We rent spraying equipment to farms by the day, and units come back muddy, knocked and rarely rinsed. We want a folding agricultural spraying quadcopter that our depots can keep in service.

1. Carry 10 L of pesticide or liquid fertiliser.
2. Run on the packs we own: 44.4 V, 16 Ah, good for 240 A, 150 x 220 x 88 mm, 4.2 kg. Taking off full, it must fly at least 10 minutes on one pack.
3. Full lift at least 1.9 times the full take-off weight, for gusts and late pull-ups.
4. Treat a strip at least 3.5 m wide and empty the tank in 7 minutes or less.
5. At most 17 kg with its pack and no liquid, so that one person can load it.
6. Fold by hand in under 2 minutes, with no tools and no loose parts, to stand in a van bay of 750 x 750 mm, 700 mm high.
7. Work outdoors in dust, sun and its own spray up to 40 °C, and take a garden hose after every job.
8. Filler opening at least 85 mm clear, usable with the pack in place.
9. Customers change a propeller blade in the field in 5 minutes with hex keys. A depot changes a bent arm within an hour.
10. Fly programmed lines by satellite, and give the pilot a forward view, also at dusk.
11. We expect to take 500 a year, at about 3,500 euros each without the pack. Tooling has to pay for itself at that number.

**Design reasoning**

I start with weight. The body comes to about 3 kg, the landing gear to 1, the tank with pump and plumbing to 2, the pack to 4.2 and the four outer arms to 5. That is about 15 kg, or 25 kg with 10 L aboard. Each rotor therefore holds 6.25 kgf in hover, and item 3 asks for nearly 12 kgf at full power.

Rotor size settles the flying time. A 762 mm rotor needs 2.3 N m at 2,630 rpm in hover. Four of them take 2.3 x 275 rad/s x 4 = 2.5 kW at the shafts, or about 65 A from the pack after losses. Using 80 % of 16 Ah gives 11.8 minutes. Ideal hover power goes up as diameter comes down, so a 610 mm rotor would take a quarter more and last about 9.4 minutes, which is too short. I keep 762 mm. The motors stand on a 605 mm radius, so neighbouring axes are 856 mm apart and the tips pass with 94 mm between them.

**An arm that thrust closes**

Full thrust is 13.6 kgf, or 133 N, at each motor, and I size the arm for 137 N. The arm must also fold to fit the van. Folding upward would lift the motors to nearly 800 mm, over the 700 mm limit. Folding sideways needs an upright pin, and any wear in it would let the rotor rock up and down. I fold downward, about a level pin 28 mm under the tube axis and 305 mm from the centre. Thrust then presses the two hinge faces together and takes up the play on every take-off.

The fold then sees 137 N x 0.3 m = 41 N m. With the faces bearing 20 mm above the tube axis, the lever to the pin is 48 mm and the pin carries about 860 N. In double shear on a 6 mm shoulder that is 15 MPa. The latch on top holds only the arm's weight on the ground: 1.26 kg x 9.81 x 0.3 m over 54.5 mm is about 70 N, and several times that in a hard landing. It can still be a small sprung hook that snaps over a hardened pin and opens by thumb.

Disc springs squeeze the hinge with 1,200 N. At a friction of about 0.18, on two faces of 4.7 mm mean radius, that gives 2 N m. It slows a falling arm and keeps it folded in the van. The springs work over a short travel, so a shim must be picked for every fold. I accept that fitting job.

The arm tubes are 35 mm drawn 7075. Carbon would save about 0.25 kg over the four arms, but the mass limit doesn't need it and the price aim is against it. The inner tube has a 1.5 mm wall and the outer one 0.8 mm. At full thrust the inner tube sees 61 N m where it leaves the body clamp, or 48 MPa. The outer tube sees 33 N m where it leaves its hinge socket, or 46 MPa. Fork, tongue, body clamps and motor mounts are milled from 6061, because 2,000 arms a year of a strength-critical part don't carry casting tools comfortably. The sockets are slit and drawn shut by screws, which takes up the spread of drawn tube.

**Motors that breathe dirty air**

The motors drive the rotors directly, so there is no reducer to wear. At 100 rpm/V the motor gives 0.095 N m per amp, so 5 N m takes 52 A, and the controller is limited to 55 A. At 5 N m and 3,840 rpm each rotor lifts 13.6 kgf. A 12 mm shaft runs in two 6901 bearings, and the lower one passes the thrust into a shoulder in the turned base. The parts list must still ask for sealed ones.

A closed motor would keep spray out but would hold its heat at 40 °C. I let air through instead: in by twelve 6 mm vents in the controller cover, past the controller, up through base and stator, and out under the bell. Windings and controller are potted, and the vents also drain the housing.

The blades are injection-moulded in glass-filled nylon, since they are what customers break most, and 4,000 a year pay for two moulds. Each swings on a steel sleeve, so its screw can be tight without pinching the root. A blade pulls outward with about 0.05 kg x (402 rad/s)² x 0.175 m = 1.4 kN, which puts about 15 MPa on the section beside the pivot hole. Lift bends the root as well: 67 N at about 0.23 m would add some 160 MPa, more than moist nylon bears for long. The outward pull relieves part of it. How much must be worked out before the moulds are cut, and the root thickened if need be; its fatigue life then needs a test.

**Ten litres under the frame**

The tank hangs low between the legs, with the pack on top of it and the electronics above both. The filler stands ahead of the body, where a can reaches it with the pack in place. Blow moulding would make the tank faster, but its tool costs several times a rotational mould and has only 500 tanks a year to pay for it. I choose rotationally moulded HDPE with a 3 mm wall, and spin-weld bought neck, bosses and threads to it. For the same reason the cap is moulded plain and its thread chased.

The tank rests on two 18 x 0.8 mm cross rails. At full lift, tank, liquid, pump and pack weigh 16.2 kg x 9.81 x 2.18 = 346 N. If the rails take it all, each sees about 18 N m at mid-span, or 100 MPa. Beside the pump plate's rivet-nut holes, on the stretched underside, it is nearer 130 MPa, and at the holes' edges, with a notch factor of 3 on the whole tube's 90 MPa, about 270. I want the fatigue life worked out from that, and a fatigue test there. Legs, skids and rails are plain sawn tubes, cross-bolted into nylon tees and aluminium sockets, and a depot can replace one tube.

A boom wide enough for the strip would need folds of its own. I put one flat-fan nozzle under each motor instead, with all four fans across the line of flight. Four size 01 tips pass about 1.7 L/min at 3.5 bar, well within a bought 5 L/min diaphragm pump. A bypass valve in the pump caps the pressure if a tip blocks.

**Keeping the bay dry**

Two 7075 plates 50 mm apart hold the arm clamps and form the floor and roof of the electronics bay. Panels close its sides and a gasketed lid its top, under a vacuum-formed ASA canopy. Foam seals the arm roots, and a rubber bung in each inner tube grips the cable. Silicone sealant fills two floor grommets round their leads. A third holds a 95 mm drain tube, which also lets the bay breathe. An open grommet would take in a jet from below, but the tube's mouth lies 15 mm above the tank, which shields it.

The lid is 2 mm thick. Its foam pushes up with about 0.4 N on each millimetre of edge, and the screws stand up to 86 mm apart. Taken as a strip as wide as the foam and held at its screws, a 1 mm lid would bow 1.1 mm there and lose the whole 1 mm of squeeze. At 2 mm it bows 0.14 mm.

Each arm has one sheathed cable inside its tubes. Folding draws out a quarter turn at 28 mm, or 44 mm, which two loose coils supply. The liquid hose runs outside, under the arm. Two satellite antennas stand on masts 382 mm apart, and a bought camera with two lamps looks forward.

Assembly starts with tank and landing gear. The lower plate with its clamps goes on the legs, then the electronics and the finished arms. The bay is closed, and hoses, propellers and pack come last. The battery plug is the main switch.

**Against the list**

1. 10 L: met for liquids no heavier than water, missed for denser fertiliser. The tank takes about 10.5 L before liquid stands in the neck, but a denser fertiliser must be filled by weight, to 10 kg. At 1.3 kg/L that is 7.7 L, and I ask the buyer whether it is enough: the full 10 L would make 28 kg at take-off and ask 2.3 x 28 / 25 = 2.6 N m of each motor in hover, over its continuous 2.5.
2. Pack and 10 minutes: met by calculation, 11.8 minutes in hover at full weight, or 11.4 with pump and electronics drawing their full 2.4 A. Full thrust takes about 220 A, close to the pack's 240 A, so it is for seconds only.
3. Lift: met on a charged pack, 4 x 13.6 / 25 = 2.18. It needs 42 V at the motors, so a nearly flat pack gives less.
4. Emptying: met, 10 / 1.7 = about 6 minutes at 3.5 bar. For 7 minutes 2.5 bar at the tips is enough, which leaves 1 bar for losses. The strip's width depends on downwash and wind and is to be tested.
5. Mass: met, about 15 kg. Full, it sits at 25 kg or slightly over. Where a rule draws its line there, each unit must be weighed and perhaps filled a little less.
6. Folded size: met, about 640 x 640 x 619 mm, with no loose parts. The 2 minutes are to be tested.
7. Heat, dust and hose: to be tested. Hover takes 2.3 of the 2.5 N m that the motors can give continuously; if they overheat at 40 °C, a stronger motor is needed. Up to 2 mm of water can stay on the bay's floor behind the drain grommet's lip, below every board and case. A drain set flush with the floor has to replace it.
8. Filler: opening met, 98 mm clear. Its rear 9 mm lies under the nose, and two aerials hang within 10 mm of the cap, so its use in gloves is to be tested.
9. Blade: four screws and a strap, time to be tested. Blades are matched in pairs for balance, so both are changed, and the screws need fresh threadlocker. That doesn't set within the 5 minutes, so each pair of blades comes with four new screws that carry a nylon locking patch, at a slightly higher price. The blade sleeves are bored 5.5 mm, the usual clearance for M5, so that the patch gets through; 5.2 mm could scrape it off. Arm: missed as drawn, and my weakest answer. Its clamp screws lie under the upper plate, so the canopy and 20 more screws come off first. That also breaks the panels' silicone bed, and new sealant takes about a day to cure. The plate needs plugged key holes over the clamp screws and root pins, so that it can stay on. Those over the pins must let their M5 thread through, as a pin rises about 0.5 mm into the plate before it frees the tube. The model lacks them, and the time with them is to be tested.
10. Satellite lines and forward view: equipment fitted, to be tested.
11. Price: not costed, which must be done, tooling included, before release. Aluminium tube, the rotational tank mould, the chased cap and the bought pump and nozzles serve it.

One limit remains: with four rotors, the loss of a motor means a crash. The flight controller therefore keeps the craft inside a fence set on the map, with everyone outside. It must stay so far inside that it also falls inside, and that distance is still missing. It has to be worked out from speed, height, wind and the time that the controller takes to stop the other three motors, and may leave an edge unsprayed. The model doesn't have it, and no unit is released without it.

design.py (build123d, millimetres) builds the pieces and their assembly, and ends with product, the parts list, where each made piece names the folder of its shop programs. Its other words: bodies: what moves as one, the first standing still; joins: how the copies of a body hold; joints: a tree, each at 0 in the pose drawn; stops: copies that meet at the end of a range; springs: their two ends; cables: drawn only; order: each copy with the way it comes from, and how far; show: about six seconds of the product at work; carries: the load of its use; yearly: how many are made in a year; spec: the ratings, loads, sizes and flows of such a product; drives: what moves each axis; tools: tool points with their payload; balances: it walks, flies, swims or balances. Part 1 of 4:

FILE: design.py
"""Ten-litre folding spray quadcopter. The nose points to -y; in an arm's frame x runs outward and z up."""
import math
from functools import cache

from build123d import *


# ---- Layout
ROTOR_R, ARM_Z, ARM_ANGLES = 605, 460, (225, 315, 45, 135)
FOLD_R, FOLD_DROP, FOLD_ANGLE = 305, 28, 90
ROTOR_POSE = (-20, 1, -13, 46)  # where each hub stands, from +x
ROTOR_HAND = (1, -1, 1, -1)  # 1: anticlockwise from above
BLADE_POSE = ((1, 1), (19, 19), (1, -14), (-6, -12))  # how far each blade is swung

# ---- Threads: pitch and clearance hole
PITCH = {3: 0.5, 4: 0.7, 5: 0.8, 6: 1}
CLEAR = {3: 3.4, 4: 4.5, 5: 5.5, 6: 6.6}
LEAD_IN = 0.5

PLATE_T, UPPER_T, BODY_GAP, BODY_CORNER_R = 2.5, 3, 50, 161
FLOOR_Z = ARM_Z - BODY_GAP / 2
LOWER_HALF, TAIL_Y, NOSE_Y, NOSE_HALF, NOSE_ROOT_HALF = 143, 150, 172, 80, 93
UPPER_HALF, HATCH_HALF, HATCH_CORNER_R, SPACER_SPAN, PLATE_CORNER = 131.5, 90, 86, (98, 240), 8
LID_T, LID_LAP, GASKET_T, GASKET_SQUEEZE = 2, 9, 3, 1  # the hatch's lid and the foam under it
ROOT_SEAL, ROOT_SEAL_GRIP = (61, 51), 1
PANEL_T, PANEL_AT, PANEL_HALF = 2, 127, 86.5
TAB_W, TAB_AT, TAB_PLAY = 16, 30, 0.2
PANEL_HOLE_D, PANEL_HOLE_Z, PANEL_LEAD_D, FLOOR_HOLE_D, FLOOR_HOLES = 10, 9.5, 3.5, 12, ((-62, -112), (90, 0), (-90, 0))
DRAIN_D, DRAIN_WALL, DRAIN_L = 8, 1, 95  # the tube in the last floor hole; the tank, 15 below its mouth, shields it from a jet
WING_IN, WING_OUT, WING_W, WING_T, WING_BOLT_X, WING_BOLT_Y = 100, 231, 56, 2.5, 117, 18
CLAMP_T, CLAMP_W, CLAMP_AT, CLAMP_HOLE_Y = 10, 56, (101, 156), 14
CLAMP_SCREW_Y, CLAMP_SEAT_Z, CLAMP_BORE_D, CLAMP_THREAD, CLAMP_SCREW_THREAD = 23, 7, 7.5, 9, 11
ROOT_PIN_THREAD, DOG_D, DOG_L, DOG_HOLE_D = 5.5, 3.5, 2.5, 3.6  # M5 x 8 set screw with a dog point
SLIT = 1.5

# ---- Canopy, by its inside
CANOPY_Z, CANOPY_T, CANOPY_H, CANOPY_DRAFT = 450, 1.1, 44.5, 3
CANOPY_HALF, CANOPY_CORNER_R, CANOPY_EDGE_R = 136, 166, 3
FLANGE_X, FLANGE_Y, FLANGE_T, FLANGE_BLEND, CANOPY_SCREW = 143, 150, 1.4, 1, (69, 144)
FLUTE_Y, FLUTE_R = 141, (6.5, 9)
ARCH_R, ARCH_Z, NOTCH_W, NOTCH_R = 33, 4, 108, 12
NOTCHES = {-1: 16, 1: 24}  # their heights: in front for the camera, and behind for the power inlet
DOME_Y, DOME_FULL = 7, 3.4
DOME_ROWS = ((43, 130, 125), (50, 123, 119), (55, 114, 111), (59, 99, 97), (61.5, 80, 80), (63, 50, 50))  # height, half width, half length
CROWN_HALF, CROWN_FRONT, CROWN_REAR, CROWN_Z, CROWN_FOOT, CROWN_SPREAD = 54, -98, 64, 66, 48, 16

TUBE_D, SOCKET_D, SOCKET_BORE, SOCKET_FLAT = 35, 40, 35.2, 19.6  # the slit sockets take drawn tube of 35 +-0.15 with its anodising
INNER_WALL, OUTER_WALL = 1.5, 0.8
TUBE_START_R, SOCKET_FLOOR, HINGE_BORE, PIN_HOLE_D = 92, 10, 31, 4.1
LOOM_D, COIL_R, COIL_TURNS = 9.5, 11, 2  # each arm's sheathed cable, and its loose coil in either tube
TUBE_RIM_D, TUBE_RIM_T = 34.8, 1.5  # the flange of a lead guide or bung
GUIDE_L, GUIDE_BORE, GUIDE_FLARE, BUNG_L, BUNG_BORE, BUNG_GRIP = 9.5, 22, 2.5, 6.5, 9, 1.2
BOOT_D, BOOT_WALL, BOOT_LIP, BOOT_LIP_WALL, BOOT_GRIP = 51, 1.5, 8, 2.4, 1.8
FORK_L, TONGUE_L, FORK_EAR_X, TONGUE_EAR_X, FORK_PIN_X, TONGUE_PIN_X = 53, 61, -39, 56, -23, 47
EAR_L, EAR_HALF, EAR_TOP, EAR_BOTTOM, EAR_SCREW_Y, EAR_SPOT_D, SLIT_L, BLEND_R = 10, 28, 4, -6, 24, 6, 26, 7.5
LUG_R, LUG_TOP = 7, -22
FORK_LUG, TONGUE_LUG = (30, 15, -42), (16, 20, -35)  # width, length and foot; the fork's heel is the stop of the fold
FORK_ROOF, FORK_ROOF_R, STOP_PLAY = -19, 3, 0.05
FOLD_PIN_D, FOLD_PIN_L, BUSH_D, BUSH_L, BUSH_FLANGE_D, BUSH_FLANGE_T, FOLD_WASHER_T = 6, 35, 8, 8, 12, 1, 2.5
DISC_D, DISC_BORE, DISC_T, DISC_STACK, FRICTION_PLAY, FORK_PLAY = 12.5, 6.2, 0.7, 3, 0.03, 0.2  # the fold's brake
FOLD_SHIM_BORE, FOLD_SHIM_D, FOLD_SHIM_T = 6.1, 12, 0.5  # DIN 988 rings, picked for each fold so that its disc springs stand at their fitted height
CHEEK_W, CHEEK_GAP, CHEEK_TOP, CHEEK_R, FORK_CHEEK_L, TONGUE_CHEEK_L = 20, 10.4, 31, 4, 14, 22
DOWEL_D, DOWEL_PRESS, CATCH_AT, LATCH_AT, LATCH_W, LATCH_LIFT = 4, 0.02, (-7, 26.5), (15, 26), 10, 12
LATCH_HOLE_D = 4.3  # with the hook's own gap, the latch has 0.2 of play to drop over its pin
LATCH_OUTLINE = ((-32, 3), (-32, 6), (20, 6), (23, 8), (26, 8), (26, -1), (5, -4.5), (-6, -4.5), (-7, -6.4), (-12, -6.4),
                 (-18, 2.7), (-24.05, 2.7), (-24.05, -1.5), (-26, -1.5))  # about its pivot: nose, back, thumb lip, heel, hook
SPRING_X, SPRING_D, SPRING_WIRE, SPRING_COILS, SPRING_FREE, SPRING_SEAT_D, SPRING_FOOT, SPRING_HEAD = 31, 7, 0.9, 5.5, 15.5, 7.5, 18.8, 30.8  # 19 N when shut

# ---- Motor mount, about the rotor's axis
POT_D, POT_H, POT_WALL, DECK_T = 88, 20, 2, 3
MOUNT_END, MOUNT_FLOOR, MOUNT_NECK, MOUNT_BACK, MOUNT_SLIT_L, MOUNT_PIN_X = -97, -54, -52, -47, 36, -75
MOUNT_EAR_X, MOUNT_EAR_L, MOUNT_SCREW_GAP, CORNER_R = -78, 20, 10, 5.5
LEAD_HOLE_D, LEAD_HOLE_Z, PHASE_HOLE_D, PHASE_HOLE_Y = 13, -10, 10, 32
COVER_T, COVER_PCD, COVER_THREAD, LOBE_R, COVER_PILOT_D, COVER_PILOT_H, COVER_BOSS_D, COVER_BOSS_H = 1.5, 78, 8, 4.5, 68.8, 0.8, 36, 4
AIR_HOLE_D, COVER_VENT_R, COVER_VENT_STEP = 6, 38.2, 18
ESC_D, ESC_H, ESC_GLAND_X, ESC_SCREW_Y, ESC_THREAD = 52, 13, -31, 22, 7
PHASE_PLUG, PHASE_PLUG_AT, PHASE_LOOP_R = (9, 8, 8), (-6, -30.5, 5), 30

# ---- Motor: 80 x 15 stator, 36 slots, 42 magnets
MOTOR_D, MOTOR_H, BELL_FOOT, BELL_FLOOR, BELL_EDGE = 90, 33, 3.5, 28, 4
BASE_T, BASE_PILOT_D, BASE_PILOT_H, BASE_HUB_D, BASE_BOSS_D, BASE_TOP, BASE_PCD = 1.5, 30, 2, 50, 32, 27, 42
BEARING_BORE, BEARING_D, BEARING_W, BEARING_RING_D, BEARING_LAND_D, BEARING_PRESS = 12, 24, 6, 15.8, 21.5, 0.012  # 6901
STATOR_D, STATOR_H, STATOR_Z, STATOR_YOKE_D, SLOTS, COIL_OVER = 80, 15, 9, 56, 36, 2.5
RING_D, RING_WALL, RING_H, RING_Z, MAGNETS, MAGNET_T, MAGNET_W = 87.6, 1.4, 17, 8, 42, 2, 5
BELL_POCKETS, BELL_POCKET_R, BELL_POCKET_H, BELL_RIB = 6, (20.5, 39), 3.5, 3
SHAFT_HEAD_D, SHAFT_HEAD_H, SHAFT_END, SHAFT_PRESS, SHAFT_THREAD, SPACER_D = 16, 3, 0.3, 0.03, 11, 15

# ---- Propeller, 30 x 12 in: 6.25 kgf at 2,630 rpm and 2.3 N m, 13.6 kgf at 3,840 rpm and 5 N m
PIVOT_X, HUB_H, HUB_FLANGE, HUB_FLANGE_T, HUB_SQUARE, HUB_ARM_W = 40, 8, 32, 5, 22, 22
POST_X, POST_SCREW_X, POST_THREAD, STRAP_T, STRAP_WAIST = (18, 27.8), 23, 7, 3, 13
PIVOT_D, PIVOT_PLAY, PIVOT_BORE, PIVOT_SINK, WASHER_T, WAVE_GAP = 8, 0.04, 5.5, 1.5, 1, 2  # the bore lets a screw's locking patch through
ROOT_D, ROOT_T, ROOT_BORE, BLADE_SWING, BLADE_LAND = 24, 6, 8.2, 93, 0.8
GATE_FLAT = 0.8  # on the back of the root: it keeps the gate's stub clear of the hub's post
BLADE_ROWS = (  # from the pivot: station, leading edge, trailing edge, pitch angle, rise, camber, thickness, its share above the camber line
    (5, 10.3, -10.3, 0, 0, 0, 5.4, 0.5), (14, 11.5, -11.5, 0, 0, 0, 5.4, 0.5), (26, 14, -15, 11, 0, 0.3, 5.2, 0.55),
    (46, 18, -23, 20, 0.3, 1.3, 4.8, 0.65), (72, 21, -29, 21, 0.8, 2, 4.5, 0.75), (100, 22, -28.5, 18, 1.5, 2.1, 4.3, 0.8),
    (160, 20.5, -25.5, 13.5, 3.5, 2, 3.8, 0.8), (220, 16.5, -22.5, 10.5, 6, 1.7, 3.2, 0.8), (280, 11, -18.5, 8.5, 9, 1.2, 2.5, 0.8),
    (330, 5.5, -14, 7, 11.5, 0.7, 1.8, 0.8), (345, 3.5, -12.5, 7, 12.3, 0.6, 1.6, 0.8))
BLADE_L, BLADE_TIP_R = 341, 14

# ---- Nozzle drop, downward from the cover
DROP_FLANGE_D, DROP_FLANGE_T, DROP_PCD, DROP_PILOT_D, DROP_PILOT_H = 34, 3, 27, 10, 1.5
DROP_BOSS_D, DROP_BOSS_L, DROP_SOCKET, DROP_WAY_D, DROP_PORT_Z, DROP_PORT_X, DROP_FLAT = 19, 55, 15, 4, 28, 6.4, 20
DROP_TUBE_D, DROP_TUBE_WALL, DROP_TUBE_L, GLUE_GAP = 14, 1.5, 95, 0.1
DROP_PORT_THREAD, DROP_PITCH, DROP_THREAD, NOZZLE_GRIP, DROP_MOUTH = 7, 1, 16, 14, 0.3  # M6 port and M14 x 1 end
VALVE_ANGLES = (205, 335, 25, 155)  # where each nozzle's anti-drip valve points, from +x

# ---- Landing gear
GEAR_D, GEAR_WALL, GEAR_HOLE_D, LEG_LEAN, LEG_Y = 18, 0.8, 4.2, 22, 66
GEAR_BORE = 18.2  # it takes drawn tube of 18 +-0.1
SKID_X, SKID_L, SLEEVE_D, SLEEVE_FROM, SLEEVE_GRIP, RAIL_Z = 298, 486, 26, 107, 1, 151
SKID_Z = SLEEVE_D / 2
TEE_D, TEE_RUN, TEE_PAD, TEE_PAD_D, TEE_NECK_D, TEE_DRAFT, TEE_GAP = 23, 44, 12, 9, 15, 0.6, 0.6
SKID_TEE = (90, 12, 36, 27)  # angle to the run, tube's stop, mouth, cross bolt
RAIL_TEE = (90 + LEG_LEAN, 16, 42, 36)
COLLAR_D, COLLAR_L = 26, 12
LEG_HEAD_D, LEG_HEAD_L, LEG_SLEEVE_D, LEG_SOCKET_L, LEG_STOP, LEG_BOLT, LEG_SCREWS, LEG_THREAD = 38, 14, 23, 40, 10, 30, (14, 22), 7.5
TANK_CLAMP_D, TANK_CLAMP_L, TANK_CLAMP_FLAT, TANK_CLAMP_CORNER = 26, 16, 12.5, 5
BUFFER_D, BUFFER_H, BUFFER_PLATE, BUFFER_STUD, BUFFER_THREAD = 15, 10, 1.5, 10, 4.5

# ---- Tank, upward from its belly
TANK_Z, TANK_WALL, TANK_EDGE_R, SPOUT_BLEND = RAIL_Z + GEAR_D / 2, 3, 8, 6
RIDGE_Z, RIDGE_HALF, TANK_H = 124, 160, 160
TANK_ROWS = (  # height, half width, front, rear, corner
    (0, 72, -82, 82, 14), (48, 138, -128, 136, 25), (RIDGE_Z, RIDGE_HALF, -134, 142, 34),
    (TANK_H, RIDGE_HALF - (TANK_H - RIDGE_Z) * math.tan(math.radians(LEG_LEAN)), -131, 139, 22))
NECK_Y, NECK_D, NECK_PITCH, NECK_TOP, MOUTH_D, NECK_HOLE_D = -212, 110, 4, 185, 98, 102
SPOUT_ROWS = ((56, 44, -78), (RIDGE_Z, 64, NECK_Y), (153, 62.5, NECK_Y))  # height, half width, centre of its round end
PAD_X, PAD_FRONT, PAD_REAR, PAD_TOP = 93, -106, 122, 166
SUMP_D, SUMP_DEPTH, OUTLET_HOLE_D, PROBE_AT, PROBE_L = (92, 58), 22, 22, (52, -40), 150
INSERT_D, INSERT_L, INSERT_FLANGE_D, INSERT_FLANGE_T, INSERT_Z = 12, 10, 20, 2.5, 140
CAP_D, CAP_H, CAP_WALL, CAP_RIM_D, CAP_RIM_T, CAP_DISH_D, CAP_DISH_H, CAP_RIBS = 116, 29, 3.5, 128, 3, 76, 1.5, 10
SEAL_T, SEAL_SQUEEZE, SEAL_SEAT_D, SEAL_SEAT_H, VENT_D, VENT_R = 4, 1.2, 105.6, 5, 4, 42.5
TRAY_T, TRAY_W, TRAY_REAR, TRAY_Y, TRAY_SCREWS, TRAY_CORNER = 1, 166, 120, 18, (120, 170), 4
TRAY_LIP, TRAY_GUIDE, TAIL_STRAP_W = (130, 25), (190, 10), 20  # front stop and side guides by length and height
BATTERY, FOAM_T, BATTERY_STRAP_W, BATTERY_STRAP_T, BATTERY_STRAP_Y = (150, 220, 88), 3, 25, 1.5, 50
BATTERY_PAD, BATTERY_PAD_T = (96, 200), 4
STRAP_SLOT_W = 4  # a slot's inner edge lies under the pack's side, so the strap bears on it
PUMP_PLATE_T, PUMP_PLATE, PUMP_SHELF, SUMP_HOLE_D = 1.5, (76, 75), (28, 140), 80
RAIL_NUT_X, RAIL_NUT_D, RAIL_NUT_HEAD, RAIL_NUT_L = 56, 6, 1, 7.5  # M4 rivet nuts as set
PUMP_Y, PUMP_DROP, PUMP_FEET, PUMP_FEET_X, METER_AT, METER_FEET = 60, 26, (40, 36), 50, (-68, 0), 40
PUMP_HEAD_PCD, HOSE_BORE, PORT_DEPTH, PORT_GRIP, LINE_FILTER_L = 44, {10: 6.5, 8: 5}, 12, 0.08, 70

# ---- Electrics
BOARD_HALF, BOARD_CORNER_R, BOARD_T, BOARD_LIFT, BOARD_SCREWS = 66, 80, 2, 10, (116, 44)
XT60_R, XT60, XT30, XT30_AT = 62, (16, 8.2, 8), (10.2, 5.2, 6), ((16, -57, 0), (54, 0, 90))
XT60_PINS, XT30_PINS, LEAD_PAD_HOLE, PLUG_GRIP = (7.2, 4.5), (5, 1.8), 4.8, 0.06  # pins by pitch and hole
XH3, XH7, XH3_SPAN, PUMP_XH3_AT, XH7_AT, BATTERY_PADS = (9.9, 5.8, 3), (19.9, 5.8, 3), (80, 40), (32, 0), (-50, 0), (30, 53)  # JST XH
CONTROLLER, MODULE, MODULE_AT = (48, 72, 15), (38, 50, 13), (24, -97)
MODULE_PLUG, MODULE_PLUG_DEPTH = (9, 4.5, 8), 4  # each module has keyed sockets in its lid
CONTROLLER_SOCKETS = {"supply": (14, -28), "probe": (14, -19), "meter": (14, -10), "antenna 1": (14, 10), "radio": (-14, -28), "antenna 2": (-14, -10), "signals": (-14, 10)}
POWER_SOCKETS = {"battery": (-9, 0), "5 V": (9, 16), "12 V": (-9, -16)}
RECEIVER_SOCKETS = {"feed": (9, -16), "camera": (9, 16), "link": (-9, 16), "aerial 1": (-9, -16), "aerial 2": (-9, 0)}
INLET, INLET_Z, INLET_SCREWS, INLET_FLANGE_T = (30, 14), 24, 40, 7
CAMERA, CAMERA_Y, CAMERA_Z, LAMP_X, BRACKET_T, BRACKET_W, BRACKET_H, BRACKET_EAR_R = (97, 28, 23), -152, 16, 34, 1.5, 20, 23, 5
CAMERA_HUMP = (54, 22, 6)
AERIAL_X, AERIAL_D, AERIAL_L = 41, 8, 92
MAST_X, MAST_D, MAST_L, MAST_GRIP, FOOT_SQUARE = 191, 5, 162, 16, 21
FOOT_D, FOOT_T, FOOT_BOSS_D, FOOT_H, SEAT_D, SEAT_T, SEAT_H, PUCK_D, PUCK_H = 37, 4, 13, 22, 32, 2, 20, 58, 14

# ---- Sizes that follow
LEAN = math.radians(LEG_LEAN)
UNDER_Z, NECK_FOOT = FLOOR_Z - PLATE_T, SPOUT_ROWS[-1][0]
LEG_SPAN = (UNDER_Z - SKID_Z) / math.cos(LEAN)  # along a leg, from the skid's axis
LEG_TOP_X = SKID_X - LEG_SPAN * math.sin(LEAN)
RAIL_UP = (RAIL_Z - SKID_Z) / math.cos(LEAN)
RAIL_HALF = SKID_X - RAIL_UP * math.sin(LEAN) - RAIL_TEE[1]
INSERT_X = RIDGE_HALF - (INSERT_Z - RIDGE_Z) * math.tan(LEAN)
CLAMP_UP = (SKID_X - INSERT_X) * math.sin(LEAN) + (TANK_Z + INSERT_Z - SKID_Z) * math.cos(LEAN)
CLAMP_REACH = (SKID_X - INSERT_X) * math.cos(LEAN) - (TANK_Z + INSERT_Z - SKID_Z) * math.sin(LEAN) - INSERT_FLANGE_T - BUFFER_H
TUBE_STOP = SOCKET_FLOOR + TUBE_RIM_T  # from the fold, where a tube bears on its lead guide
INNER_TUBE_L = FOLD_R - TUBE_STOP - TUBE_START_R
OUTER_TUBE_L = ROTOR_R + MOUNT_FLOOR - FOLD_R - TUBE_STOP
DROP_BORE = DROP_TUBE_D - 2 * DROP_TUBE_WALL
FORK_W, TONGUE_W = FORK_LUG[0], TONGUE_LUG[0]
BUSH_FACE = TONGUE_W / 2 + BUSH_FLANGE_T
FORK_GAP = (-BUSH_FACE, BUSH_FACE + BUSH_FLANGE_T + FORK_PLAY)  # its two faces; the friction sleeve's flange lies on +y
FRICTION_L = FOLD_PIN_L - FORK_W / 2 - DISC_STACK - FOLD_SHIM_T - BUSH_FACE
POST_H = 2 * WASHER_T + ROOT_T + WAVE_GAP
PIVOT_L = PIVOT_SINK + POST_H + STRAP_T
BOOT_L = FOLD_R - FORK_L - BODY_CORNER_R
LEG_L = LEG_SPAN - LEG_STOP - SKID_TEE[1]
SLEEVE_L, SLEEVE_WALL = SKID_L / 2 - SLEEVE_FROM, (SLEEVE_D - GEAR_D + SLEEVE_GRIP) / 2
INNER_TUBE_HOLES = [(CLAMP_AT[0] - TUBE_START_R, DOG_HOLE_D), (FOLD_R + FORK_PIN_X - TUBE_START_R, PIN_HOLE_D)]
OUTER_TUBE_HOLES = [(TONGUE_PIN_X - TUBE_STOP, PIN_HOLE_D), (OUTER_TUBE_L + MOUNT_PIN_X - MOUNT_FLOOR, PIN_HOLE_D)]
LEG_HOLES = [(up - SKID_TEE[1], turn) for up, turn in ((SKID_TEE[3], 0), (RAIL_UP, 90), (CLAMP_UP, 0), (LEG_SPAN - LEG_BOLT, 90))]
SKID_HOLES = [(SKID_L / 2 + side * LEG_Y, 0) for side in (-1, 1)]
RAIL_HOLES = [(RAIL_HALF + side * (RAIL_HALF + RAIL_TEE[1] - RAIL_TEE[3]), 90) for side in (-1, 1)]
RAIL_NUTS = [RAIL_HALF + side * RAIL_NUT_X for side in (-1, 1)]

UP = (Align.CENTER, Align.CENTER, Align.MIN)
ONTO_X, ONTO_Y, FLIP = Rot(0, 90, 0), Rot(-90, 0, 0), Rot(180, 0, 0)  # turn z onto x, y and -z
CUT = Mode.SUBTRACT


# ---- Features that many pieces share

def rod(d, z0, z1, mode=Mode.ADD):
    with Locations((0, 0, z0)):
        Cylinder(d / 2, z1 - z0, align=UP, mode=mode)


def slab(x0, x1, y0, y1, z0, z1, mode=Mode.ADD):
    with Locations(((x0 + x1) / 2, (y0 + y1) / 2, (z0 + z1) / 2)):
        Box(abs(x1 - x0), abs(y1 - y0), abs(z1 - z0), mode=mode)


def blind_thread(size, depth):
    """A tapped hole down from z = 0, drilled two pitches deeper."""
    rod(size, -depth, 0, CUT)
    rod(size - PITCH[size], -depth - 2 * PITCH[size], 0, CUT)


def rims(builder, *circles):
    """The round edges about z, each given as (diameter, height)."""
    return [e for e in builder.edges().filter_by(GeomType.CIRCLE) for d, z in circles
            if abs(e.radius - d / 2) < 1e-3 and (e.arc_center - Vector(0, 0, z)).length < 1e-3]


def mouth(d, size=LEAD_IN):
    """The lead-in of a bore that goes down from z = 0."""
    with Locations((0, 0, -size)):
        Cone(d / 2, d / 2 + size, size, align=UP, mode=CUT)


def polar(r, angle):
    return r * math.cos(math.radians(angle)), r * math.sin(math.radians(angle))


def ring_of(pcd, count=4, start=45):
    return [polar(pcd / 2, start + 360 * k / count) for k in range(count)]


def corners(w, h):
    return [(sx * w / 2, sy * h / 2) for sx, sy in ((1, 1), (-1, 1), (-1, -1), (1, -1))]


def octagon(half_x, front, rear, cut):
    return [(half_x, rear - cut), (half_x - cut, rear), (cut - half_x, rear), (-half_x, rear - cut),
            (-half_x, front + cut), (cut - half_x, front), (half_x - cut, front), (half_x, front + cut)]


def square_octagon(half, corner_r):
    """A square of that half width whose corners are cut off corner_r from the centre."""
    return octagon(half, -half, half, 2 * half - corner_r * math.sqrt(2))


def through(rows, x):
    """The row at x, on smooth curves that pass through the rows and never overshoot them."""
    rates = [[(v - u) / (b[0] - a[0]) for u, v in zip(a, b)] for a, b in zip(rows, rows[1:])]
    slopes = [rates[0], *([2 * p * q / (p + q) if p * q > 0 else 0 for p, q in zip(a, b)] for a, b in zip(rates, rates[1:])), rates[-1]]
    k = max(i for i in range(len(rates)) if i == 0 or rows[i][0] <= x)
    h = rows[k + 1][0] - rows[k][0]
    t = (x - rows[k][0]) / h
    return [(1 + 2 * t) * (1 - t) ** 2 * a + t * (1 - t) ** 2 * h * p + t * t * (3 - 2 * t) * b + t * t * (t - 1) * h * q
            for a, b, p, q in zip(rows[k], rows[k + 1], slopes[k], slopes[k + 1])]


# ---- Canopy

def dome_ring(z, half_x, half_y):
    turns = [2 * math.pi * k / 24 for k in range(24)]
    reach = [(abs(math.cos(t)) ** DOME_FULL + abs(math.sin(t)) ** DOME_FULL) ** (-1 / DOME_FULL) for t in turns]
    points = [Vector(half_x * r * math.cos(t), DOME_Y + half_y * r * math.sin(t), z) for t, r in zip(turns, reach)]
    return Face(Wire([Edge.make_spline(points, periodic=True, parameters=list(range(25)))]))


def canopy_form(skin, foot):
    """The forming tool's shape from the height foot up, grown by skin."""
    top, slope = CANOPY_H + skin, math.tan(math.radians(CANOPY_DRAFT))
    with BuildPart() as form:
        for z in (foot, top):
            grow = skin + (CANOPY_H - z) * slope
            with BuildSketch(Plane.XY.offset(z)):
                Polygon(*square_octagon(CANOPY_HALF + grow, CANOPY_CORNER_R + grow), align=None)
        loft(ruled=True)
        fillet([e for e in form.edges() if foot + 1 < e.center().Z < top - 1], 2 * CANOPY_EDGE_R + skin)
        widen = (FLUTE_R[1] - FLUTE_R[0]) / CANOPY_H
        with Locations(*[(x, y, foot - 1) for x, y in corners(2 * CANOPY_SCREW[0], 2 * FLUTE_Y)]):
            Cone(FLUTE_R[0] - skin + (foot - 1) * widen, FLUTE_R[0] - skin + (top + 1) * widen, top - foot + 2, align=UP, mode=CUT)
        fillet([e for e in form.edges() if foot + 1 < e.center().Z < top - 1 and abs(abs(e.center().X) - CANOPY_SCREW[0]) < FLUTE_R[1] + 1
                and len({f.geom_type for f in form.faces() if e in f.edges()}) == 2], CANOPY_EDGE_R + 0.5 + skin)
        fillet(form.edges().group_by(Axis.Z)[-1], CANOPY_EDGE_R + skin)
        rings = []
        for k, (z, half_x, half_y) in enumerate(DOME_ROWS):
            below, above = DOME_ROWS[max(k - 1, 0)], DOME_ROWS[min(k + 1, len(DOME_ROWS) - 1)]
            lean = math.atan2(above[0] - below[0], below[1] - above[1])
            rings.append(dome_ring(z + skin * math.cos(lean), half_x + skin * math.sin(lean), half_y + skin * math.sin(lean)))
        loft(rings)
        with BuildPart() as crown:
            for z, grow in ((CROWN_FOOT + skin, CROWN_SPREAD + skin / 2), (CROWN_Z + skin, skin / 2)):
                with BuildSketch(Plane.XY.offset(z)) as plan:
                    Polygon(*[(x, (CROWN_REAR + CROWN_FRONT) / 2 + y) for x, y in corners(2 * (CROWN_HALF + grow), CROWN_REAR - CROWN_FRONT + 2 * grow)], align=None)
                    fillet(plan.vertices().group_by(Axis.Y)[-1], CROWN_HALF - 4 + grow)
                    fillet(plan.vertices().group_by(Axis.Y)[0], 20 + grow)
            loft(ruled=True)
            fillet(crown.edges().group_by(Axis.Z)[-1], 6 + skin)
    return form.part


@cache
def make_canopy():
    with BuildPart() as canopy:
        Box(2 * FLANGE_X, 2 * FLANGE_Y, FLANGE_T, align=UP)
        add(canopy_form(CANOPY_T, FLANGE_T / 2))
        fillet(canopy.faces().filter_by(Plane.XY).sort_by(Axis.Z)[1].inner_wires()[0].edges(), FLANGE_BLEND)
        add(canopy_form(0, -1), mode=CUT)
        for angle in ARM_ANGLES:  # an arch over each arm
            with BuildSketch(Plane.YZ.rotated((0, 0, angle)).offset(CANOPY_CORNER_R - 20)):
                with Locations((0, ARCH_Z - ARCH_R)):
                    SlotCenterToCenter(2 * ARCH_R, 2 * ARCH_R, rotation=90)
            extrude(amount=80, mode=CUT)
        for side, height in NOTCHES.items():
            with BuildSketch(Plane.XZ):
                RectangleRounded(NOTCH_W, 2 * height, NOTCH_R)
            extrude(amount=FLANGE_Y + 1, dir=(0, side, 0), mode=CUT)
        with Locations(*corners(2 * CANOPY_SCREW[0], 2 * CANOPY_SCREW[1])):
            rod(CLEAR[3], 0, FLANGE_T, CUT)
    return canopy.part


# ---- Tank

def tank_form(inset):
    """The tank's closed outer shape, or with an inset the room inside it."""
    with BuildPart() as hull:
        ConvexPolyhedron([(x, y, z) for z, *plan in TANK_ROWS for x, y in octagon(*plan)], align=None)
        fillet(hull.edges(), TANK_EDGE_R)
    with BuildPart() as spout:
        for z, half, y in SPOUT_ROWS:
            with BuildSketch(Plane.XY.offset(z)):
                SlotCenterPoint((0, (y - 40) / 2), (0, y), 2 * half)
        loft(ruled=True)
        fillet([e for e in spout.edges() if abs(e.center().Z - RIDGE_Z) < 0.1], TANK_EDGE_R)
        fillet(spout.edges().group_by(Axis.Z)[-1], 6)
    with BuildPart() as pad:  # the battery's platform
        for z, grow in ((TANK_H - 8, 8), (PAD_TOP, 0)):
            with BuildSketch(Plane.XY.offset(z)):
                with Locations((0, (PAD_FRONT + PAD_REAR) / 2)):
                    RectangleRounded(2 * (PAD_X + grow), PAD_REAR - PAD_FRONT + 2 * grow, 20 + grow)
        loft(ruled=True)
        fillet(pad.edges().group_by(Axis.Z)[-1], 6)
    with BuildPart() as sump:
        with Locations((0, 0, -SUMP_DEPTH)):
            Cone(SUMP_D[1] / 2, SUMP_D[0] / 2 + 6, SUMP_DEPTH + 8, align=UP)
        fillet(sump.edges().group_by(Axis.Z)[0], TANK_EDGE_R)
    lumps = [offset(lump.part, -inset).solid() if inset else lump.part.solid() for lump in (hull, spout, pad, sump)]
    with BuildPart() as form:
        add(lumps[:2])
        fillet([e for e in form.edges() if all(lump.shell().distance_to(e @ 0.5) < 1e-3 for lump in lumps[:2])], SPOUT_BLEND + inset)
        add(lumps[2:])
    return form.part


def side_inserts():
    return [Rot(0, 0, turn) * Pos(INSERT_X, y, INSERT_Z) * Rot(0, 90 - LEG_LEAN, 0) for turn in (0, 180) for y in (-LEG_Y, LEG_Y)]


def top_inserts():
    return [Pos(x, TRAY_Y + y, PAD_TOP) for x, y in corners(*TRAY_SCREWS)]


@cache
def make_tank():
    outside, room = tank_form(0), tank_form(TANK_WALL)
    with BuildPart() as tank:
        add(outside)
        add(room, mode=CUT)
        with Locations((0, NECK_Y)):
            rod(NECK_HOLE_D, NECK_FOOT - 2 * TANK_WALL, NECK_FOOT + 1, CUT)
        with Locations(*side_inserts(), *top_inserts()):
            rod(INSERT_D, -2 * TANK_WALL, 1, CUT)
        with Locations(Pos(*PROBE_AT) * FLIP, Pos(0, 0, -SUMP_DEPTH) * FLIP):
            rod(OUTLET_HOLE_D, -2 * TANK_WALL, 1, CUT)
    return tank.part


@cache
def make_cap():
    """Its origin is the middle of the face that presses the seal."""
    foot, edge = CAP_WALL - CAP_H, CAP_D / 2
    with BuildPart() as cap:
        with BuildSketch(Plane.XZ) as half:
            Polygon((0, 0), (SEAL_SEAT_D / 2, 0), (SEAL_SEAT_D / 2, -SEAL_SEAT_H), (NECK_D / 2, -SEAL_SEAT_H), (NECK_D / 2, foot), (CAP_RIM_D / 2, foot),
                    (CAP_RIM_D / 2, foot + CAP_RIM_T), (edge, foot + CAP_RIM_T), (edge - 0.8, CAP_WALL), (CAP_DISH_D / 2 + 1.5, CAP_WALL),
                    (CAP_DISH_D / 2, CAP_WALL - CAP_DISH_H), (0, CAP_WALL - CAP_DISH_H), align=None)
            fillet(half.vertices().group_by(Axis.Y)[-1].sort_by(Axis.X)[-1], 3)
        revolve(axis=Axis.Z)
        with Locations(*[(x, y, foot + 1) for x, y in ring_of(CAP_D - 0.5, CAP_RIBS, 0)]):  # grip ribs
            Cone(2.3, 1.6, CAP_H - 5, align=UP)
        with Locations((0, -VENT_R)):
            rod(VENT_D, -1, CAP_WALL, CUT)
    return cap.part


# ---- Blades

BLADE_STATIONS = [BLADE_ROWS[0][0] + (BLADE_ROWS[-1][0] - BLADE_ROWS[0][0]) * (k / 27) ** 1.35 for k in range(28)]
CHORD_SHARES = [0, 0.075, 0.19, 0.34, 0.5, 0.66, 0.81, 0.925, 1]


def camber_line(x):
    _, lead, trail, pitch, rise, camber, _, _ = through(BLADE_ROWS, x)
    across = [lead + (trail - lead) * u for u in CHORD_SHARES]
    return [Vector(x, y, rise + y * math.tan(math.radians(pitch)) + 4 * camber * u * (1 - u)) for y, u in zip(across, CHORD_SHARES)]


def blade_section(x):
    *_, thick, above = through(BLADE_ROWS, x)
    crest = 1.65 - 1.3 * above  # the thickest place moves forward as the section becomes an aerofoil
    fullness = [abs(math.sin(math.pi * u ** crest)) ** 0.7 for u in CHORD_SHARES]
    upper, lower = ([at + (0, 0, way * (BLADE_LAND / 2 + share * (thick - BLADE_LAND) * full)) for at, full in zip(camber_line(x), fullness)]
                    for way, share in ((1, above), (-1, 1 - above)))
    return Face(Wire([Edge.make_spline(upper, parameters=list(range(9))), Edge.make_line(upper[-1], lower[-1]),
                      Edge.make_spline(lower[::-1], parameters=list(range(9))), Edge.make_line(lower[0], upper[0])]))


@cache
def make_blade_ccw():
    """Blades are weighed at the tip and paired within 10 g mm, and each bell is balanced with its magnets and hub to G6.3 by putty
    in its pockets; neither has a step of its own"""
    tip_y = (BLADE_ROWS[-1][1] + BLADE_ROWS[-1][2]) / 2
    with BuildPart() as blade:
        loft([blade_section(x) for x in BLADE_STATIONS])
        with BuildSketch():  # round off the tip
            with Locations((BLADE_L, tip_y)):
                Rectangle(2 * BLADE_TIP_R, 4 * BLADE_TIP_R)
            with Locations((BLADE_L - BLADE_TIP_R - 0.01, tip_y)):
                Circle(BLADE_TIP_R, mode=CUT)
        extrude(amount=30, mode=CUT)
        rod(ROOT_D, -ROOT_T / 2, ROOT_T / 2)
        rod(ROOT_BORE, -ROOT_T / 2, ROOT_T / 2, CUT)
        slab(-ROOT_D, GATE_FLAT - ROOT_D / 2, -ROOT_D, ROOT_D, -ROOT_T, ROOT_T, CUT)
    return blade.part


@cache
def make_blade_cw():
    with BuildPart() as blade:
        add(make_blade_ccw())
        mirror(about=Plane.XZ, mode=Mode.REPLACE)
    return blade.part


# ---- Body

def clamp_holes():
    return [(Rot(0, 0, angle) * Pos(r, side * CLAMP_HOLE_Y)).position for angle in ARM_ANGLES for r in CLAMP_AT for side in (-1, 1)]


def tab_slots():
    with Locations(*[Rot(0, 0, 90 * k) * Pos(PANEL_AT + PANEL_T / 2, side * TAB_AT) for k in range(4) for side in (-1, 1)]):
        Rectangle(PANEL_T + TAB_PLAY, TAB_W + TAB_PLAY, mode=CUT)


def holes(d, places):
    with Locations(*places):
        Circle(d / 2, mode=CUT)


LEG_HOLES_IN_FLOOR = [(x + dx, y + dy) for x, y in corners(2 * LEG_TOP_X, 2 * LEG_Y) for dx, dy in corners(*LEG_SCREWS)]
CANOPY_HOLES = corners(2 * CANOPY_SCREW[0], 2 * CANOPY_SCREW[1])
WING_HOLES = corners(2 * WING_BOLT_X, 2 * WING_BOLT_Y)
AERIAL_HOLES = [(side * AERIAL_X, CAMERA_Y) for side in (-1, 1)]
HATCH, LID_HOLES, LID = (square_octagon(HATCH_HALF + lap, HATCH_CORNER_R + lap) for lap in (0, LID_LAP / 2, LID_LAP))


@cache
def make_lower_plate():
    edge = BODY_CORNER_R * math.sqrt(2)
    half = [(NOSE_HALF, -NOSE_Y), (NOSE_ROOT_HALF, NOSE_ROOT_HALF - edge), (LOWER_HALF, LOWER_HALF - edge), (LOWER_HALF, edge - LOWER_HALF), (edge - TAIL_Y, TAIL_Y)]
    with BuildPart() as plate:
        with BuildSketch() as flat:
            Polygon(*half, *[(-x, y) for x, y in half[::-1]], align=None)
            fillet(flat.vertices(), 12)
            holes(CLEAR[3], [*CANOPY_HOLES, *AERIAL_HOLES, *corners(*BOARD_SCREWS), *corners(*SPACER_SPAN)])
            holes(CLEAR[4], [*clamp_holes(), *LEG_HOLES_IN_FLOOR, *WING_HOLES])
            holes(FLOOR_HOLE_D, FLOOR_HOLES)
            tab_slots()
        extrude(amount=PLATE_T)
    return plate.part


@cache
def make_upper_plate():
    with BuildPart() as plate:
        with BuildSketch() as flat:
            Polygon(*square_octagon(UPPER_HALF, BODY_CORNER_R), align=None)
            Polygon(*HATCH, align=None, mode=CUT)
            fillet(flat.vertices(), PLATE_CORNER)
            holes(CLEAR[4], clamp_holes())
            holes(CLEAR[3], corners(*SPACER_SPAN))
            holes(3, LID_HOLES)
            tab_slots()
        extrude(amount=UPPER_T)
    return plate.part


@cache
def make_hatch_lid():
    with BuildPart() as lid:
        with BuildSketch() as flat:
            Polygon(*LID, align=None)
            fillet(flat.vertices(), PLATE_CORNER)
            holes(CLEAR[3], LID_HOLES)
        extrude(amount=LID_T)
    return lid.part


@cache
def make_hatch_gasket():
    """Closed-cell foam, which the lid squeezes by a third."""
    with BuildPart() as gasket:
        with BuildSketch() as flat:
            Polygon(*LID, align=None)
            Polygon(*HATCH, align=None, mode=CUT)
            fillet(flat.vertices(), PLATE_CORNER)
            holes(CLEAR[3], LID_HOLES)
        extrude(amount=GASKET_T)
    return gasket.part


@cache
def make_root_seal():
    """Closed-cell foam on the inner face of an outer clamp. It shuts the slit, and presses on the tube, both plates and both panels."""
    with BuildPart() as seal:
        with BuildSketch():
            RectangleRounded(*ROOT_SEAL, 1)
            Circle((TUBE_D - ROOT_SEAL_GRIP) / 2, mode=CUT)
        extrude(amount=GASKET_T)
    return seal.part


def panel_outline():
    with Locations((0, BODY_GAP / 2)):
        Rectangle(2 * PANEL_HALF, BODY_GAP)
    with Locations(*[(side * TAB_AT, BODY_GAP / 2) for side in (-1, 1)]):
        Rectangle(TAB_W, BODY_GAP + 2 * PLATE_T)


@cache
def make_wall_panel():
    with BuildPart() as panel:
        with BuildSketch():
            panel_outline()
            holes(PANEL_HOLE_D, [(0, PANEL_HOLE_Z)])
        extrude(amount=PANEL_T)
    return panel.part


@cache
def make_rear_panel():
    with BuildPart() as panel:
        with BuildSketch():
            panel_outline()
            with Locations((0, INLET_Z)):
                RectangleRounded(INLET[0] + 0.6, INLET[1] + 0.6, 2, mode=CUT)
            holes(CLEAR[3], [(side * INLET_SCREWS / 2, INLET_Z) for side in (-1, 1)])
        extrude(amount=PANEL_T)
    return panel.part


@cache
def make_side_plate():
    """Its origin lies under the mast."""
    with BuildPart() as plate:
        with BuildSketch():
            with Locations(((WING_IN + WING_OUT) / 2 - MAST_X, 0)):
                RectangleRounded(WING_OUT - WING_IN, WING_W, 6)
            holes(CLEAR[3], corners(FOOT_SQUARE, FOOT_SQUARE))
            holes(CLEAR[4], [(WING_BOLT_X - MAST_X, side * WING_BOLT_Y) for side in (-1, 1)])
        extrude(amount=WING_T)
    return plate.part


@cache
def make_root_clamp():
    """In the inner one of each pair, a dog-point screw enters the tube from above and sets the arm's roll and reach."""
    top = BODY_GAP / 2
    with BuildPart() as clamp:
        Box(CLAMP_T, CLAMP_W, BODY_GAP)
        with Locations(ONTO_X):
            rod(SOCKET_BORE, -CLAMP_T, CLAMP_T, CUT)
        with Locations(ONTO_X * Pos(0, 0, CLAMP_T / 2)):
            mouth(SOCKET_BORE)
        slab(-CLAMP_T, CLAMP_T, 0, CLAMP_W, -SLIT / 2, SLIT / 2, CUT)
        with Locations((0, CLAMP_SCREW_Y)):
            rod(CLAMP_BORE_D, CLAMP_SEAT_Z, top, CUT)
            rod(CLEAR[4], 0, top, CUT)
            rod(4, -CLAMP_SCREW_THREAD, 0, CUT)
            rod(4 - PITCH[4], -top, 0, CUT)
        with Locations(*[turn * Pos(0, side * CLAMP_HOLE_Y, top) for turn in (Location(), FLIP) for side in (-1, 1)]):
            blind_thread(4, CLAMP_THREAD)
        rod(5, 0, top, CUT)
    return clamp.part


@cache
def make_camera_bracket():
    """Its origin is the middle of its underside."""
    inner, top = CAMERA[0] / 2, BRACKET_H
    with BuildPart() as bracket:
        with BuildSketch(Plane.XZ) as section:
            Polygon((-inner - BRACKET_T, 0), (inner + BRACKET_T, 0), (inner + BRACKET_T, top), (inner, top), (inner, BRACKET_T),
                    (-inner, BRACKET_T), (-inner, top), (-inner - BRACKET_T, top), align=None)
            fillet(section.vertices().group_by(Axis.Y)[1], BRACKET_T)
            fillet(section.vertices().group_by(Axis.Y)[0], 2 * BRACKET_T)
        extrude(amount=BRACKET_W / 2, both=True)
        fillet(bracket.edges().filter_by(Axis.X).group_by(Axis.Z)[-1], BRACKET_EAR_R)
        with Locations(*[(side * AERIAL_X, 0) for side in (-1, 1)]):
            rod(CLEAR[3], 0, BRACKET_T, CUT)
        with Locations(Pos(0, 0, CAMERA_Z) * ONTO_X):
            rod(CLEAR[3], -CAMERA[0], CAMERA[0], CUT)
    return bracket.part


@cache
def make_mast_foot():
    with BuildPart() as foot:
        rod(FOOT_D, 0, FOOT_T)
        rod(FOOT_BOSS_D, 0, FOOT_H)
        chamfer(rims(foot, (FOOT_D, FOOT_T), (FOOT_BOSS_D, FOOT_H)), 1)
        rod(MAST_D + GLUE_GAP, FOOT_H - MAST_GRIP, FOOT_H, CUT)
        chamfer(rims(foot, (MAST_D + GLUE_GAP, FOOT_H)), LEAD_IN)
        with Locations(*corners(FOOT_SQUARE, FOOT_SQUARE)):
            rod(CLEAR[3], 0, FOOT_T, CUT)
    return foot.part


@cache
def make_antenna_seat():
    """Drawn upside down: the antenna sits on z = 0."""
    with BuildPart() as seat:
        rod(SEAT_D, 0, SEAT_T)
        rod(FOOT_BOSS_D - 2, 0, SEAT_H)
        chamfer(rims(seat, (FOOT_BOSS_D - 2, SEAT_H)), 1)
        rod(MAST_D + GLUE_GAP, SEAT_H - MAST_GRIP, SEAT_H, CUT)
        chamfer(rims(seat, (MAST_D + GLUE_GAP, SEAT_H)), LEAD_IN)
    return seat.part


# ---- Tubes: along z from 0

def tube(d, wall, length, cross_holes=(), top_holes=()):
    """Each cross hole is (height, turn about the tube from x); each top hole is (height, diameter), through the wall on -x."""
    with BuildPart() as piece:
        rod(d, 0, length)
        rod(d - 2 * wall, 0, length, CUT)
        for z, turn in cross_holes:
            with Locations(Pos(0, 0, z) * Rot(0, 0, turn) * ONTO_X):
                rod(GEAR_HOLE_D, -d, d, CUT)
        for z, hole_d in top_holes:
            with Locations(Pos(0, 0, z) * ONTO_X):
                rod(hole_d, -d, 0, CUT)
    return piece.part


@cache
def make_inner_tube():
    return tube(TUBE_D, INNER_WALL, INNER_TUBE_L, top_holes=INNER_TUBE_HOLES)


@cache
def make_outer_tube():
    return tube(TUBE_D, OUTER_WALL, OUTER_TUBE_L, top_holes=OUTER_TUBE_HOLES)


@cache
def make_tube_bung():
    """It shuts the inner tube toward the electronics and grips the loom; the loom's pull draws its flange on to the tube's end, at z = 0."""
    bore = TUBE_D - 2 * INNER_WALL
    with BuildPart() as bung:
        rod(TUBE_RIM_D, -TUBE_RIM_T, 0)
        Cone((bore + BUNG_GRIP) / 2, bore / 2 - 0.2, BUNG_L, align=UP)
        rod(BUNG_BORE, -TUBE_RIM_T, BUNG_L, CUT)
    return bung.part


@cache
def make_lead_guide():
    """It keeps the loom off the hinge's edges and out from between its faces. The tube shuts its flange in against the socket's floor, at z = 0."""
    with BuildPart() as guide:
        rod(TUBE_RIM_D, -TUBE_RIM_T, 0)
        rod(HINGE_BORE - 0.2, 0, GUIDE_L)
        rod(GUIDE_BORE, -TUBE_RIM_T, GUIDE_L, CUT)
        chamfer(rims(guide, (GUIDE_BORE, -TUBE_RIM_T), (GUIDE_BORE, GUIDE_L)), GUIDE_FLARE)
        chamfer(rims(guide, (HINGE_BORE - 0.2, GUIDE_L)), LEAD_IN)
    return guide.part


@cache
def make_drop_tube():
    """The nozzle screws on its far end."""
    with BuildPart() as drop:
        add(tube(DROP_TUBE_D, DROP_TUBE_WALL, DROP_TUBE_L))
        chamfer(rims(drop, (DROP_TUBE_D, DROP_TUBE_L)), LEAD_IN)
        chamfer(rims(drop, (DROP_BORE, DROP_TUBE_L)), DROP_MOUTH)
    return drop.part


@cache
def make_mast():
    with BuildPart() as mast:
        rod(MAST_D, 0, MAST_L)
    return mast.part


@cache
def make_drain_tube():
    """It lets water out of the electronics bay, and air in and out."""
    return tube(DRAIN_D, DRAIN_WALL, DRAIN_L)


@cache
def make_leg():
    return tube(GEAR_D, GEAR_WALL, LEG_L, LEG_HOLES)


@cache
def make_skid():
    return tube(GEAR_D, GEAR_WALL, SKID_L, SKID_HOLES)


@cache
def make_cross_rail():
    with BuildPart() as rail:
        add(tube(GEAR_D, GEAR_WALL, 2 * RAIL_HALF, RAIL_HOLES))
        with Locations(*[Pos(0, 0, z) * ONTO_X for z in RAIL_NUTS]):
            rod(RAIL_NUT_D, 0, GEAR_D, CUT)
    return rail.part


@cache
def make_skid_sleeve():
    return tube(SLEEVE_D, SLEEVE_WALL, SLEEVE_L)

@cache
def make_arm_boot():
    """A splash cover: its wide end lies against the body, and its lip is moulded a little under the tube's size."""
    lip = TUBE_D / 2 - BOOT_GRIP / 2
    with BuildPart() as boot:
        with BuildSketch(Plane.XZ):
            Polygon((BOOT_D / 2 - BOOT_WALL, 0), (BOOT_D / 2, 0), (lip + BOOT_LIP_WALL + 0.4, BOOT_L - BOOT_LIP), (lip + BOOT_LIP_WALL, BOOT_L), (lip, BOOT_L),
                    (lip, BOOT_L - BOOT_LIP), (TUBE_D / 2 + 0.7, BOOT_L - BOOT_LIP - 3), align=None)
        revolve(axis=Axis.Z)
    return boot.part


# ---- Fold: the two sockets meet at x = 0

def socket_section(y_half, z0, z1):
    """The socket's circle with a block laid across it and blended in."""
    with BuildSketch(Plane.YZ, mode=Mode.PRIVATE) as section:
        Circle(SOCKET_D / 2)
        with Locations((0, (z0 + z1) / 2)):
            Rectangle(2 * y_half, z1 - z0)
        fillet([v for v in section.vertices() if abs(math.hypot(v.X, v.Y) - SOCKET_D / 2) < 1e-3 and len([e for e in section.edges() if v.distance_to(e) < 1e-6]) == 2
                and (abs(abs(v.X) - y_half) < 1e-3 or min(abs(v.Y - z0), abs(v.Y - z1)) < 1e-3) and abs(v.Y) > 1], BLEND_R)
    return section.sketch


def hinge_half(way, length, ear_x, pin_x, lug_size, cheek_l, dowel_at):
    """What fork and tongue share. way: 1 if the socket opens outward."""
    lug_w, lug_l, foot = lug_size
    with BuildPart() as lug:
        extrude(socket_section(lug_w / 2, foot, 0), amount=lug_l, dir=(way, 0, 0))
        fillet(lug.edges().filter_by(Axis.Y).group_by(Axis.Z)[0].sort_by(Axis.X)[-1 if way > 0 else 0], LUG_R - 1)
        with BuildSketch(Plane.XZ):
            with Locations((0, (foot - FOLD_DROP + LUG_R) / 2)):
                if foot < -FOLD_DROP - LUG_R:
                    SlotOverall(LUG_R - FOLD_DROP - foot, 2 * LUG_R, rotation=90)
                else:
                    Circle(LUG_R)
            with Locations((0, LUG_TOP + LUG_R)):
                Rectangle(4 * LUG_R, 2 * LUG_R, mode=CUT)
        extrude(amount=lug_w / 2, both=True)
    with BuildPart() as cheeks:
        extrude(socket_section(CHEEK_W / 2, 0, CHEEK_TOP), amount=cheek_l, dir=(way, 0, 0))
        fillet(cheeks.edges().filter_by(Axis.Y).group_by(Axis.Z)[-1].sort_by(Axis.X)[-1 if way > 0 else 0], CHEEK_R)
    with BuildPart() as half:
        with Locations(Rot(0, way * 90, 0)):
            rod(SOCKET_D, 0, length)
        add([lug.part, cheeks.part])
        extrude(Pos(ear_x, 0, 0) * socket_section(EAR_HALF, EAR_BOTTOM, EAR_TOP), amount=EAR_L / 2, both=True)
        with Locations(Rot(0, way * 90, 0)):
            rod(HINGE_BORE, 0, length, CUT)
            rod(SOCKET_BORE, SOCKET_FLOOR, length, CUT)
            with Locations((0, 0, length)):
                mouth(SOCKET_BORE)
            with Locations(FLIP):
                mouth(HINGE_BORE)
        slab(0, way * length, -CHEEK_GAP / 2, CHEEK_GAP / 2, SOCKET_FLAT, CHEEK_TOP, CUT)
        slab(way * (length - SLIT_L), way * length, -EAR_HALF, EAR_HALF, -SLIT / 2, SLIT / 2, CUT)
        with Locations(*[(ear_x, side * EAR_SCREW_Y) for side in (-1, 1)]):
            rod(EAR_SPOT_D, EAR_TOP, SOCKET_D, CUT)
            rod(CLEAR[3], 0, EAR_TOP, CUT)
            rod(3, EAR_BOTTOM - 2, 0, CUT)
        with Locations((pin_x, 0)):
            rod(PIN_HOLE_D, 0, SOCKET_D, CUT)
        with Locations(Pos(dowel_at[0], 0, dowel_at[1]) * ONTO_Y):
            rod(DOWEL_D - DOWEL_PRESS, -CHEEK_W, CHEEK_W, CUT)
    return half.part


@cache
def make_hinge_fork():
    body = hinge_half(-1, FORK_L, FORK_EAR_X, FORK_PIN_X, FORK_LUG, FORK_CHEEK_L, CATCH_AT)
    with BuildPart() as fork:
        add(body)
        with BuildSketch(Plane.YZ.offset(-LUG_R - STOP_PLAY)):  # the gap for the tongue, whose underside meets the heel at 90 degrees
            with Locations((sum(FORK_GAP) / 2, FORK_ROOF - FORK_W / 2)):
                RectangleRounded(FORK_GAP[1] - FORK_GAP[0], FORK_W, FORK_ROOF_R)
        extrude(amount=3 * LUG_R, mode=CUT)
        with Locations(Pos(0, 0, -FOLD_DROP) * ONTO_Y):
            rod(FOLD_PIN_D, -FORK_W, FORK_W, CUT)
            rod(BUSH_D, FORK_GAP[1], FORK_W, CUT)
    return fork.part


@cache
def make_friction_sleeve():
    """It slides in the fork's ear and passes the disc springs' 1,200 N on to both bush flanges. Their 2 N m brake a falling arm
    to a crawl at the heel, and keep it folded against 7 N at the motor."""
    with BuildPart() as sleeve:
        rod(BUSH_FLANGE_D, 0, BUSH_FLANGE_T)
        rod(BUSH_D - FRICTION_PLAY, 0, FRICTION_L)
        rod(FOLD_PIN_D, 0, FRICTION_L, CUT)
        chamfer(rims(sleeve, (BUSH_D - FRICTION_PLAY, FRICTION_L), (BUSH_FLANGE_D, 0)), 0.2)
    return sleeve.part


@cache
def make_hinge_tongue():
    body = hinge_half(1, TONGUE_L, TONGUE_EAR_X, TONGUE_PIN_X, TONGUE_LUG, TONGUE_CHEEK_L, LATCH_AT)
    with BuildPart() as tongue:
        add(body)
        with Locations(Pos(0, 0, -FOLD_DROP) * ONTO_Y):
            rod(BUSH_D, -TONGUE_W / 2, TONGUE_W / 2, CUT)
        with Locations((SPRING_X, 0)):
            rod(SPRING_SEAT_D, SPRING_FOOT, SOCKET_D, CUT)
    return tongue.part


@cache
def make_latch():
    """The catch pin lies a little above its pivot, so the arm's weight draws the hook shut."""
    with BuildPart() as latch:
        with BuildSketch(Plane.XZ) as side:
            Polygon(*LATCH_OUTLINE[::-1], align=None)
            fillet([v for v in side.vertices() if any(math.dist((v.X, v.Y), LATCH_OUTLINE[k]) < 0.01 for k in (2, 7, 10, 11))], 1.6)
            fillet([v for v in side.vertices() if any(math.dist((v.X, v.Y), LATCH_OUTLINE[k]) < 0.01 for k in (1, 3, 4))], 1.5)
            Circle(LATCH_HOLE_D / 2, mode=CUT)
        extrude(amount=LATCH_W / 2, both=True)
        with Locations((SPRING_X - LATCH_AT[0], 0)):
            rod(SPRING_SEAT_D, -LATCH_W, SPRING_HEAD - LATCH_AT[1], CUT)
    return latch.part


@cache
def make_latch_spring():
    return tube(SPRING_D, SPRING_WIRE, SPRING_HEAD - SPRING_FOOT)


# ---- Motor mount and motor, about the rotor's axis; z = 0 is the arm's axis

MOUNT_SCREWS = [(MOUNT_EAR_X + x, y) for x, y in corners(MOUNT_SCREW_GAP, 2 * EAR_SCREW_Y)]
ESC_SCREWS = [(0, side * ESC_SCREW_Y) for side in (-1, 1)]
# Cooling air comes in by the cover's vents, passes the controller, and rises through deck, base and stator into the bell.
# The vents also drain the pot, whether the arm is out or folded.
COVER_VENTS = [polar(COVER_VENT_R, 90 * k + COVER_VENT_STEP * n) for k in range(4) for n in (-1, 0, 1)]
AIR_HOLES = [at for k, at in enumerate(ring_of(BASE_PCD, 12, 15)) if k % 3 != 1]  # in pairs between the motor screws


def mount_plan():
    with BuildSketch(mode=Mode.PRIVATE) as plan:
        Circle(POT_D / 2)
        with Locations((MOUNT_END / 2, 0)):
            Rectangle(-MOUNT_END, SOCKET_D + 0.4)
        with Locations((MOUNT_EAR_X, 0)):
            Rectangle(MOUNT_EAR_L, 2 * EAR_HALF)
        fillet([v for v in plan.vertices() if abs(abs(v.Y) - SOCKET_D / 2 - 0.2) < 1e-3 and v.X > MOUNT_END + 1], CORNER_R)
    return plan.sketch


def pot_pocket():
    with BuildSketch(mode=Mode.PRIVATE) as pocket:
        Circle(POT_D / 2 - POT_WALL)
        holes(2 * LOBE_R, ring_of(COVER_PCD))
        fillet([v for v in pocket.vertices() if min(math.dist((v.X, v.Y), at) for at in ring_of(COVER_PCD)) < LOBE_R + 0.01
                and abs(math.hypot(v.X, v.Y) - POT_D / 2 + POT_WALL) < 1e-3], CORNER_R)
    return pocket.sketch


@cache
def make_motor_mount():
    with BuildPart() as mount:
        extrude(Pos(MOUNT_END, 0, 0) * socket_section(EAR_HALF, EAR_BOTTOM, EAR_TOP), amount=MOUNT_BACK - MOUNT_END)
        slab(MOUNT_NECK, POT_D, -POT_D, POT_D, -POT_H, 0)
        extrude(mount_plan(), amount=SOCKET_D, both=True, mode=Mode.INTERSECT)
        slab(MOUNT_END, 0, -EAR_HALF, EAR_HALF, SOCKET_FLAT, SOCKET_D, CUT)
        slab(MOUNT_END, MOUNT_NECK, -EAR_HALF, EAR_HALF, -SOCKET_FLAT, -SOCKET_D, CUT)
        extrude(Pos(0, 0, -POT_H) * pot_pocket(), amount=POT_H - DECK_T, mode=CUT)
        with Locations(Pos(MOUNT_END, 0, 0) * Rot(0, -90, 0)):
            rod(SOCKET_BORE, MOUNT_END - MOUNT_FLOOR, 0, CUT)
            mouth(SOCKET_BORE)
        with Locations(Pos(0, 0, LEAD_HOLE_Z) * ONTO_X):
            rod(LEAD_HOLE_D, MOUNT_FLOOR, -POT_D / 4, CUT)
        slab(MOUNT_END, MOUNT_END + MOUNT_SLIT_L, -EAR_HALF, EAR_HALF, -SLIT / 2, SLIT / 2, CUT)
        with Locations(*MOUNT_SCREWS):
            rod(EAR_SPOT_D, EAR_TOP, SOCKET_D, CUT)
            rod(CLEAR[3], 0, EAR_TOP, CUT)
            rod(3, EAR_BOTTOM - 2, 0, CUT)
        with Locations((MOUNT_PIN_X, 0)):
            rod(PIN_HOLE_D, 0, SOCKET_D, CUT)
        rod(BASE_PILOT_D + 0.05, -DECK_T, 0, CUT)
        mouth(BASE_PILOT_D + 0.05)
        with Locations(*ring_of(BASE_PCD)):
            rod(CLEAR[4], -DECK_T, 0, CUT)
        with Locations(*AIR_HOLES):
            rod(AIR_HOLE_D, -DECK_T, 0, CUT)
        with Locations((0, PHASE_HOLE_Y)):
            rod(PHASE_HOLE_D, -DECK_T, 0, CUT)
        with Locations(*[Pos(x, y, -POT_H) * FLIP for x, y in ring_of(COVER_PCD)]):
            blind_thread(3, COVER_THREAD)
    return mount.part
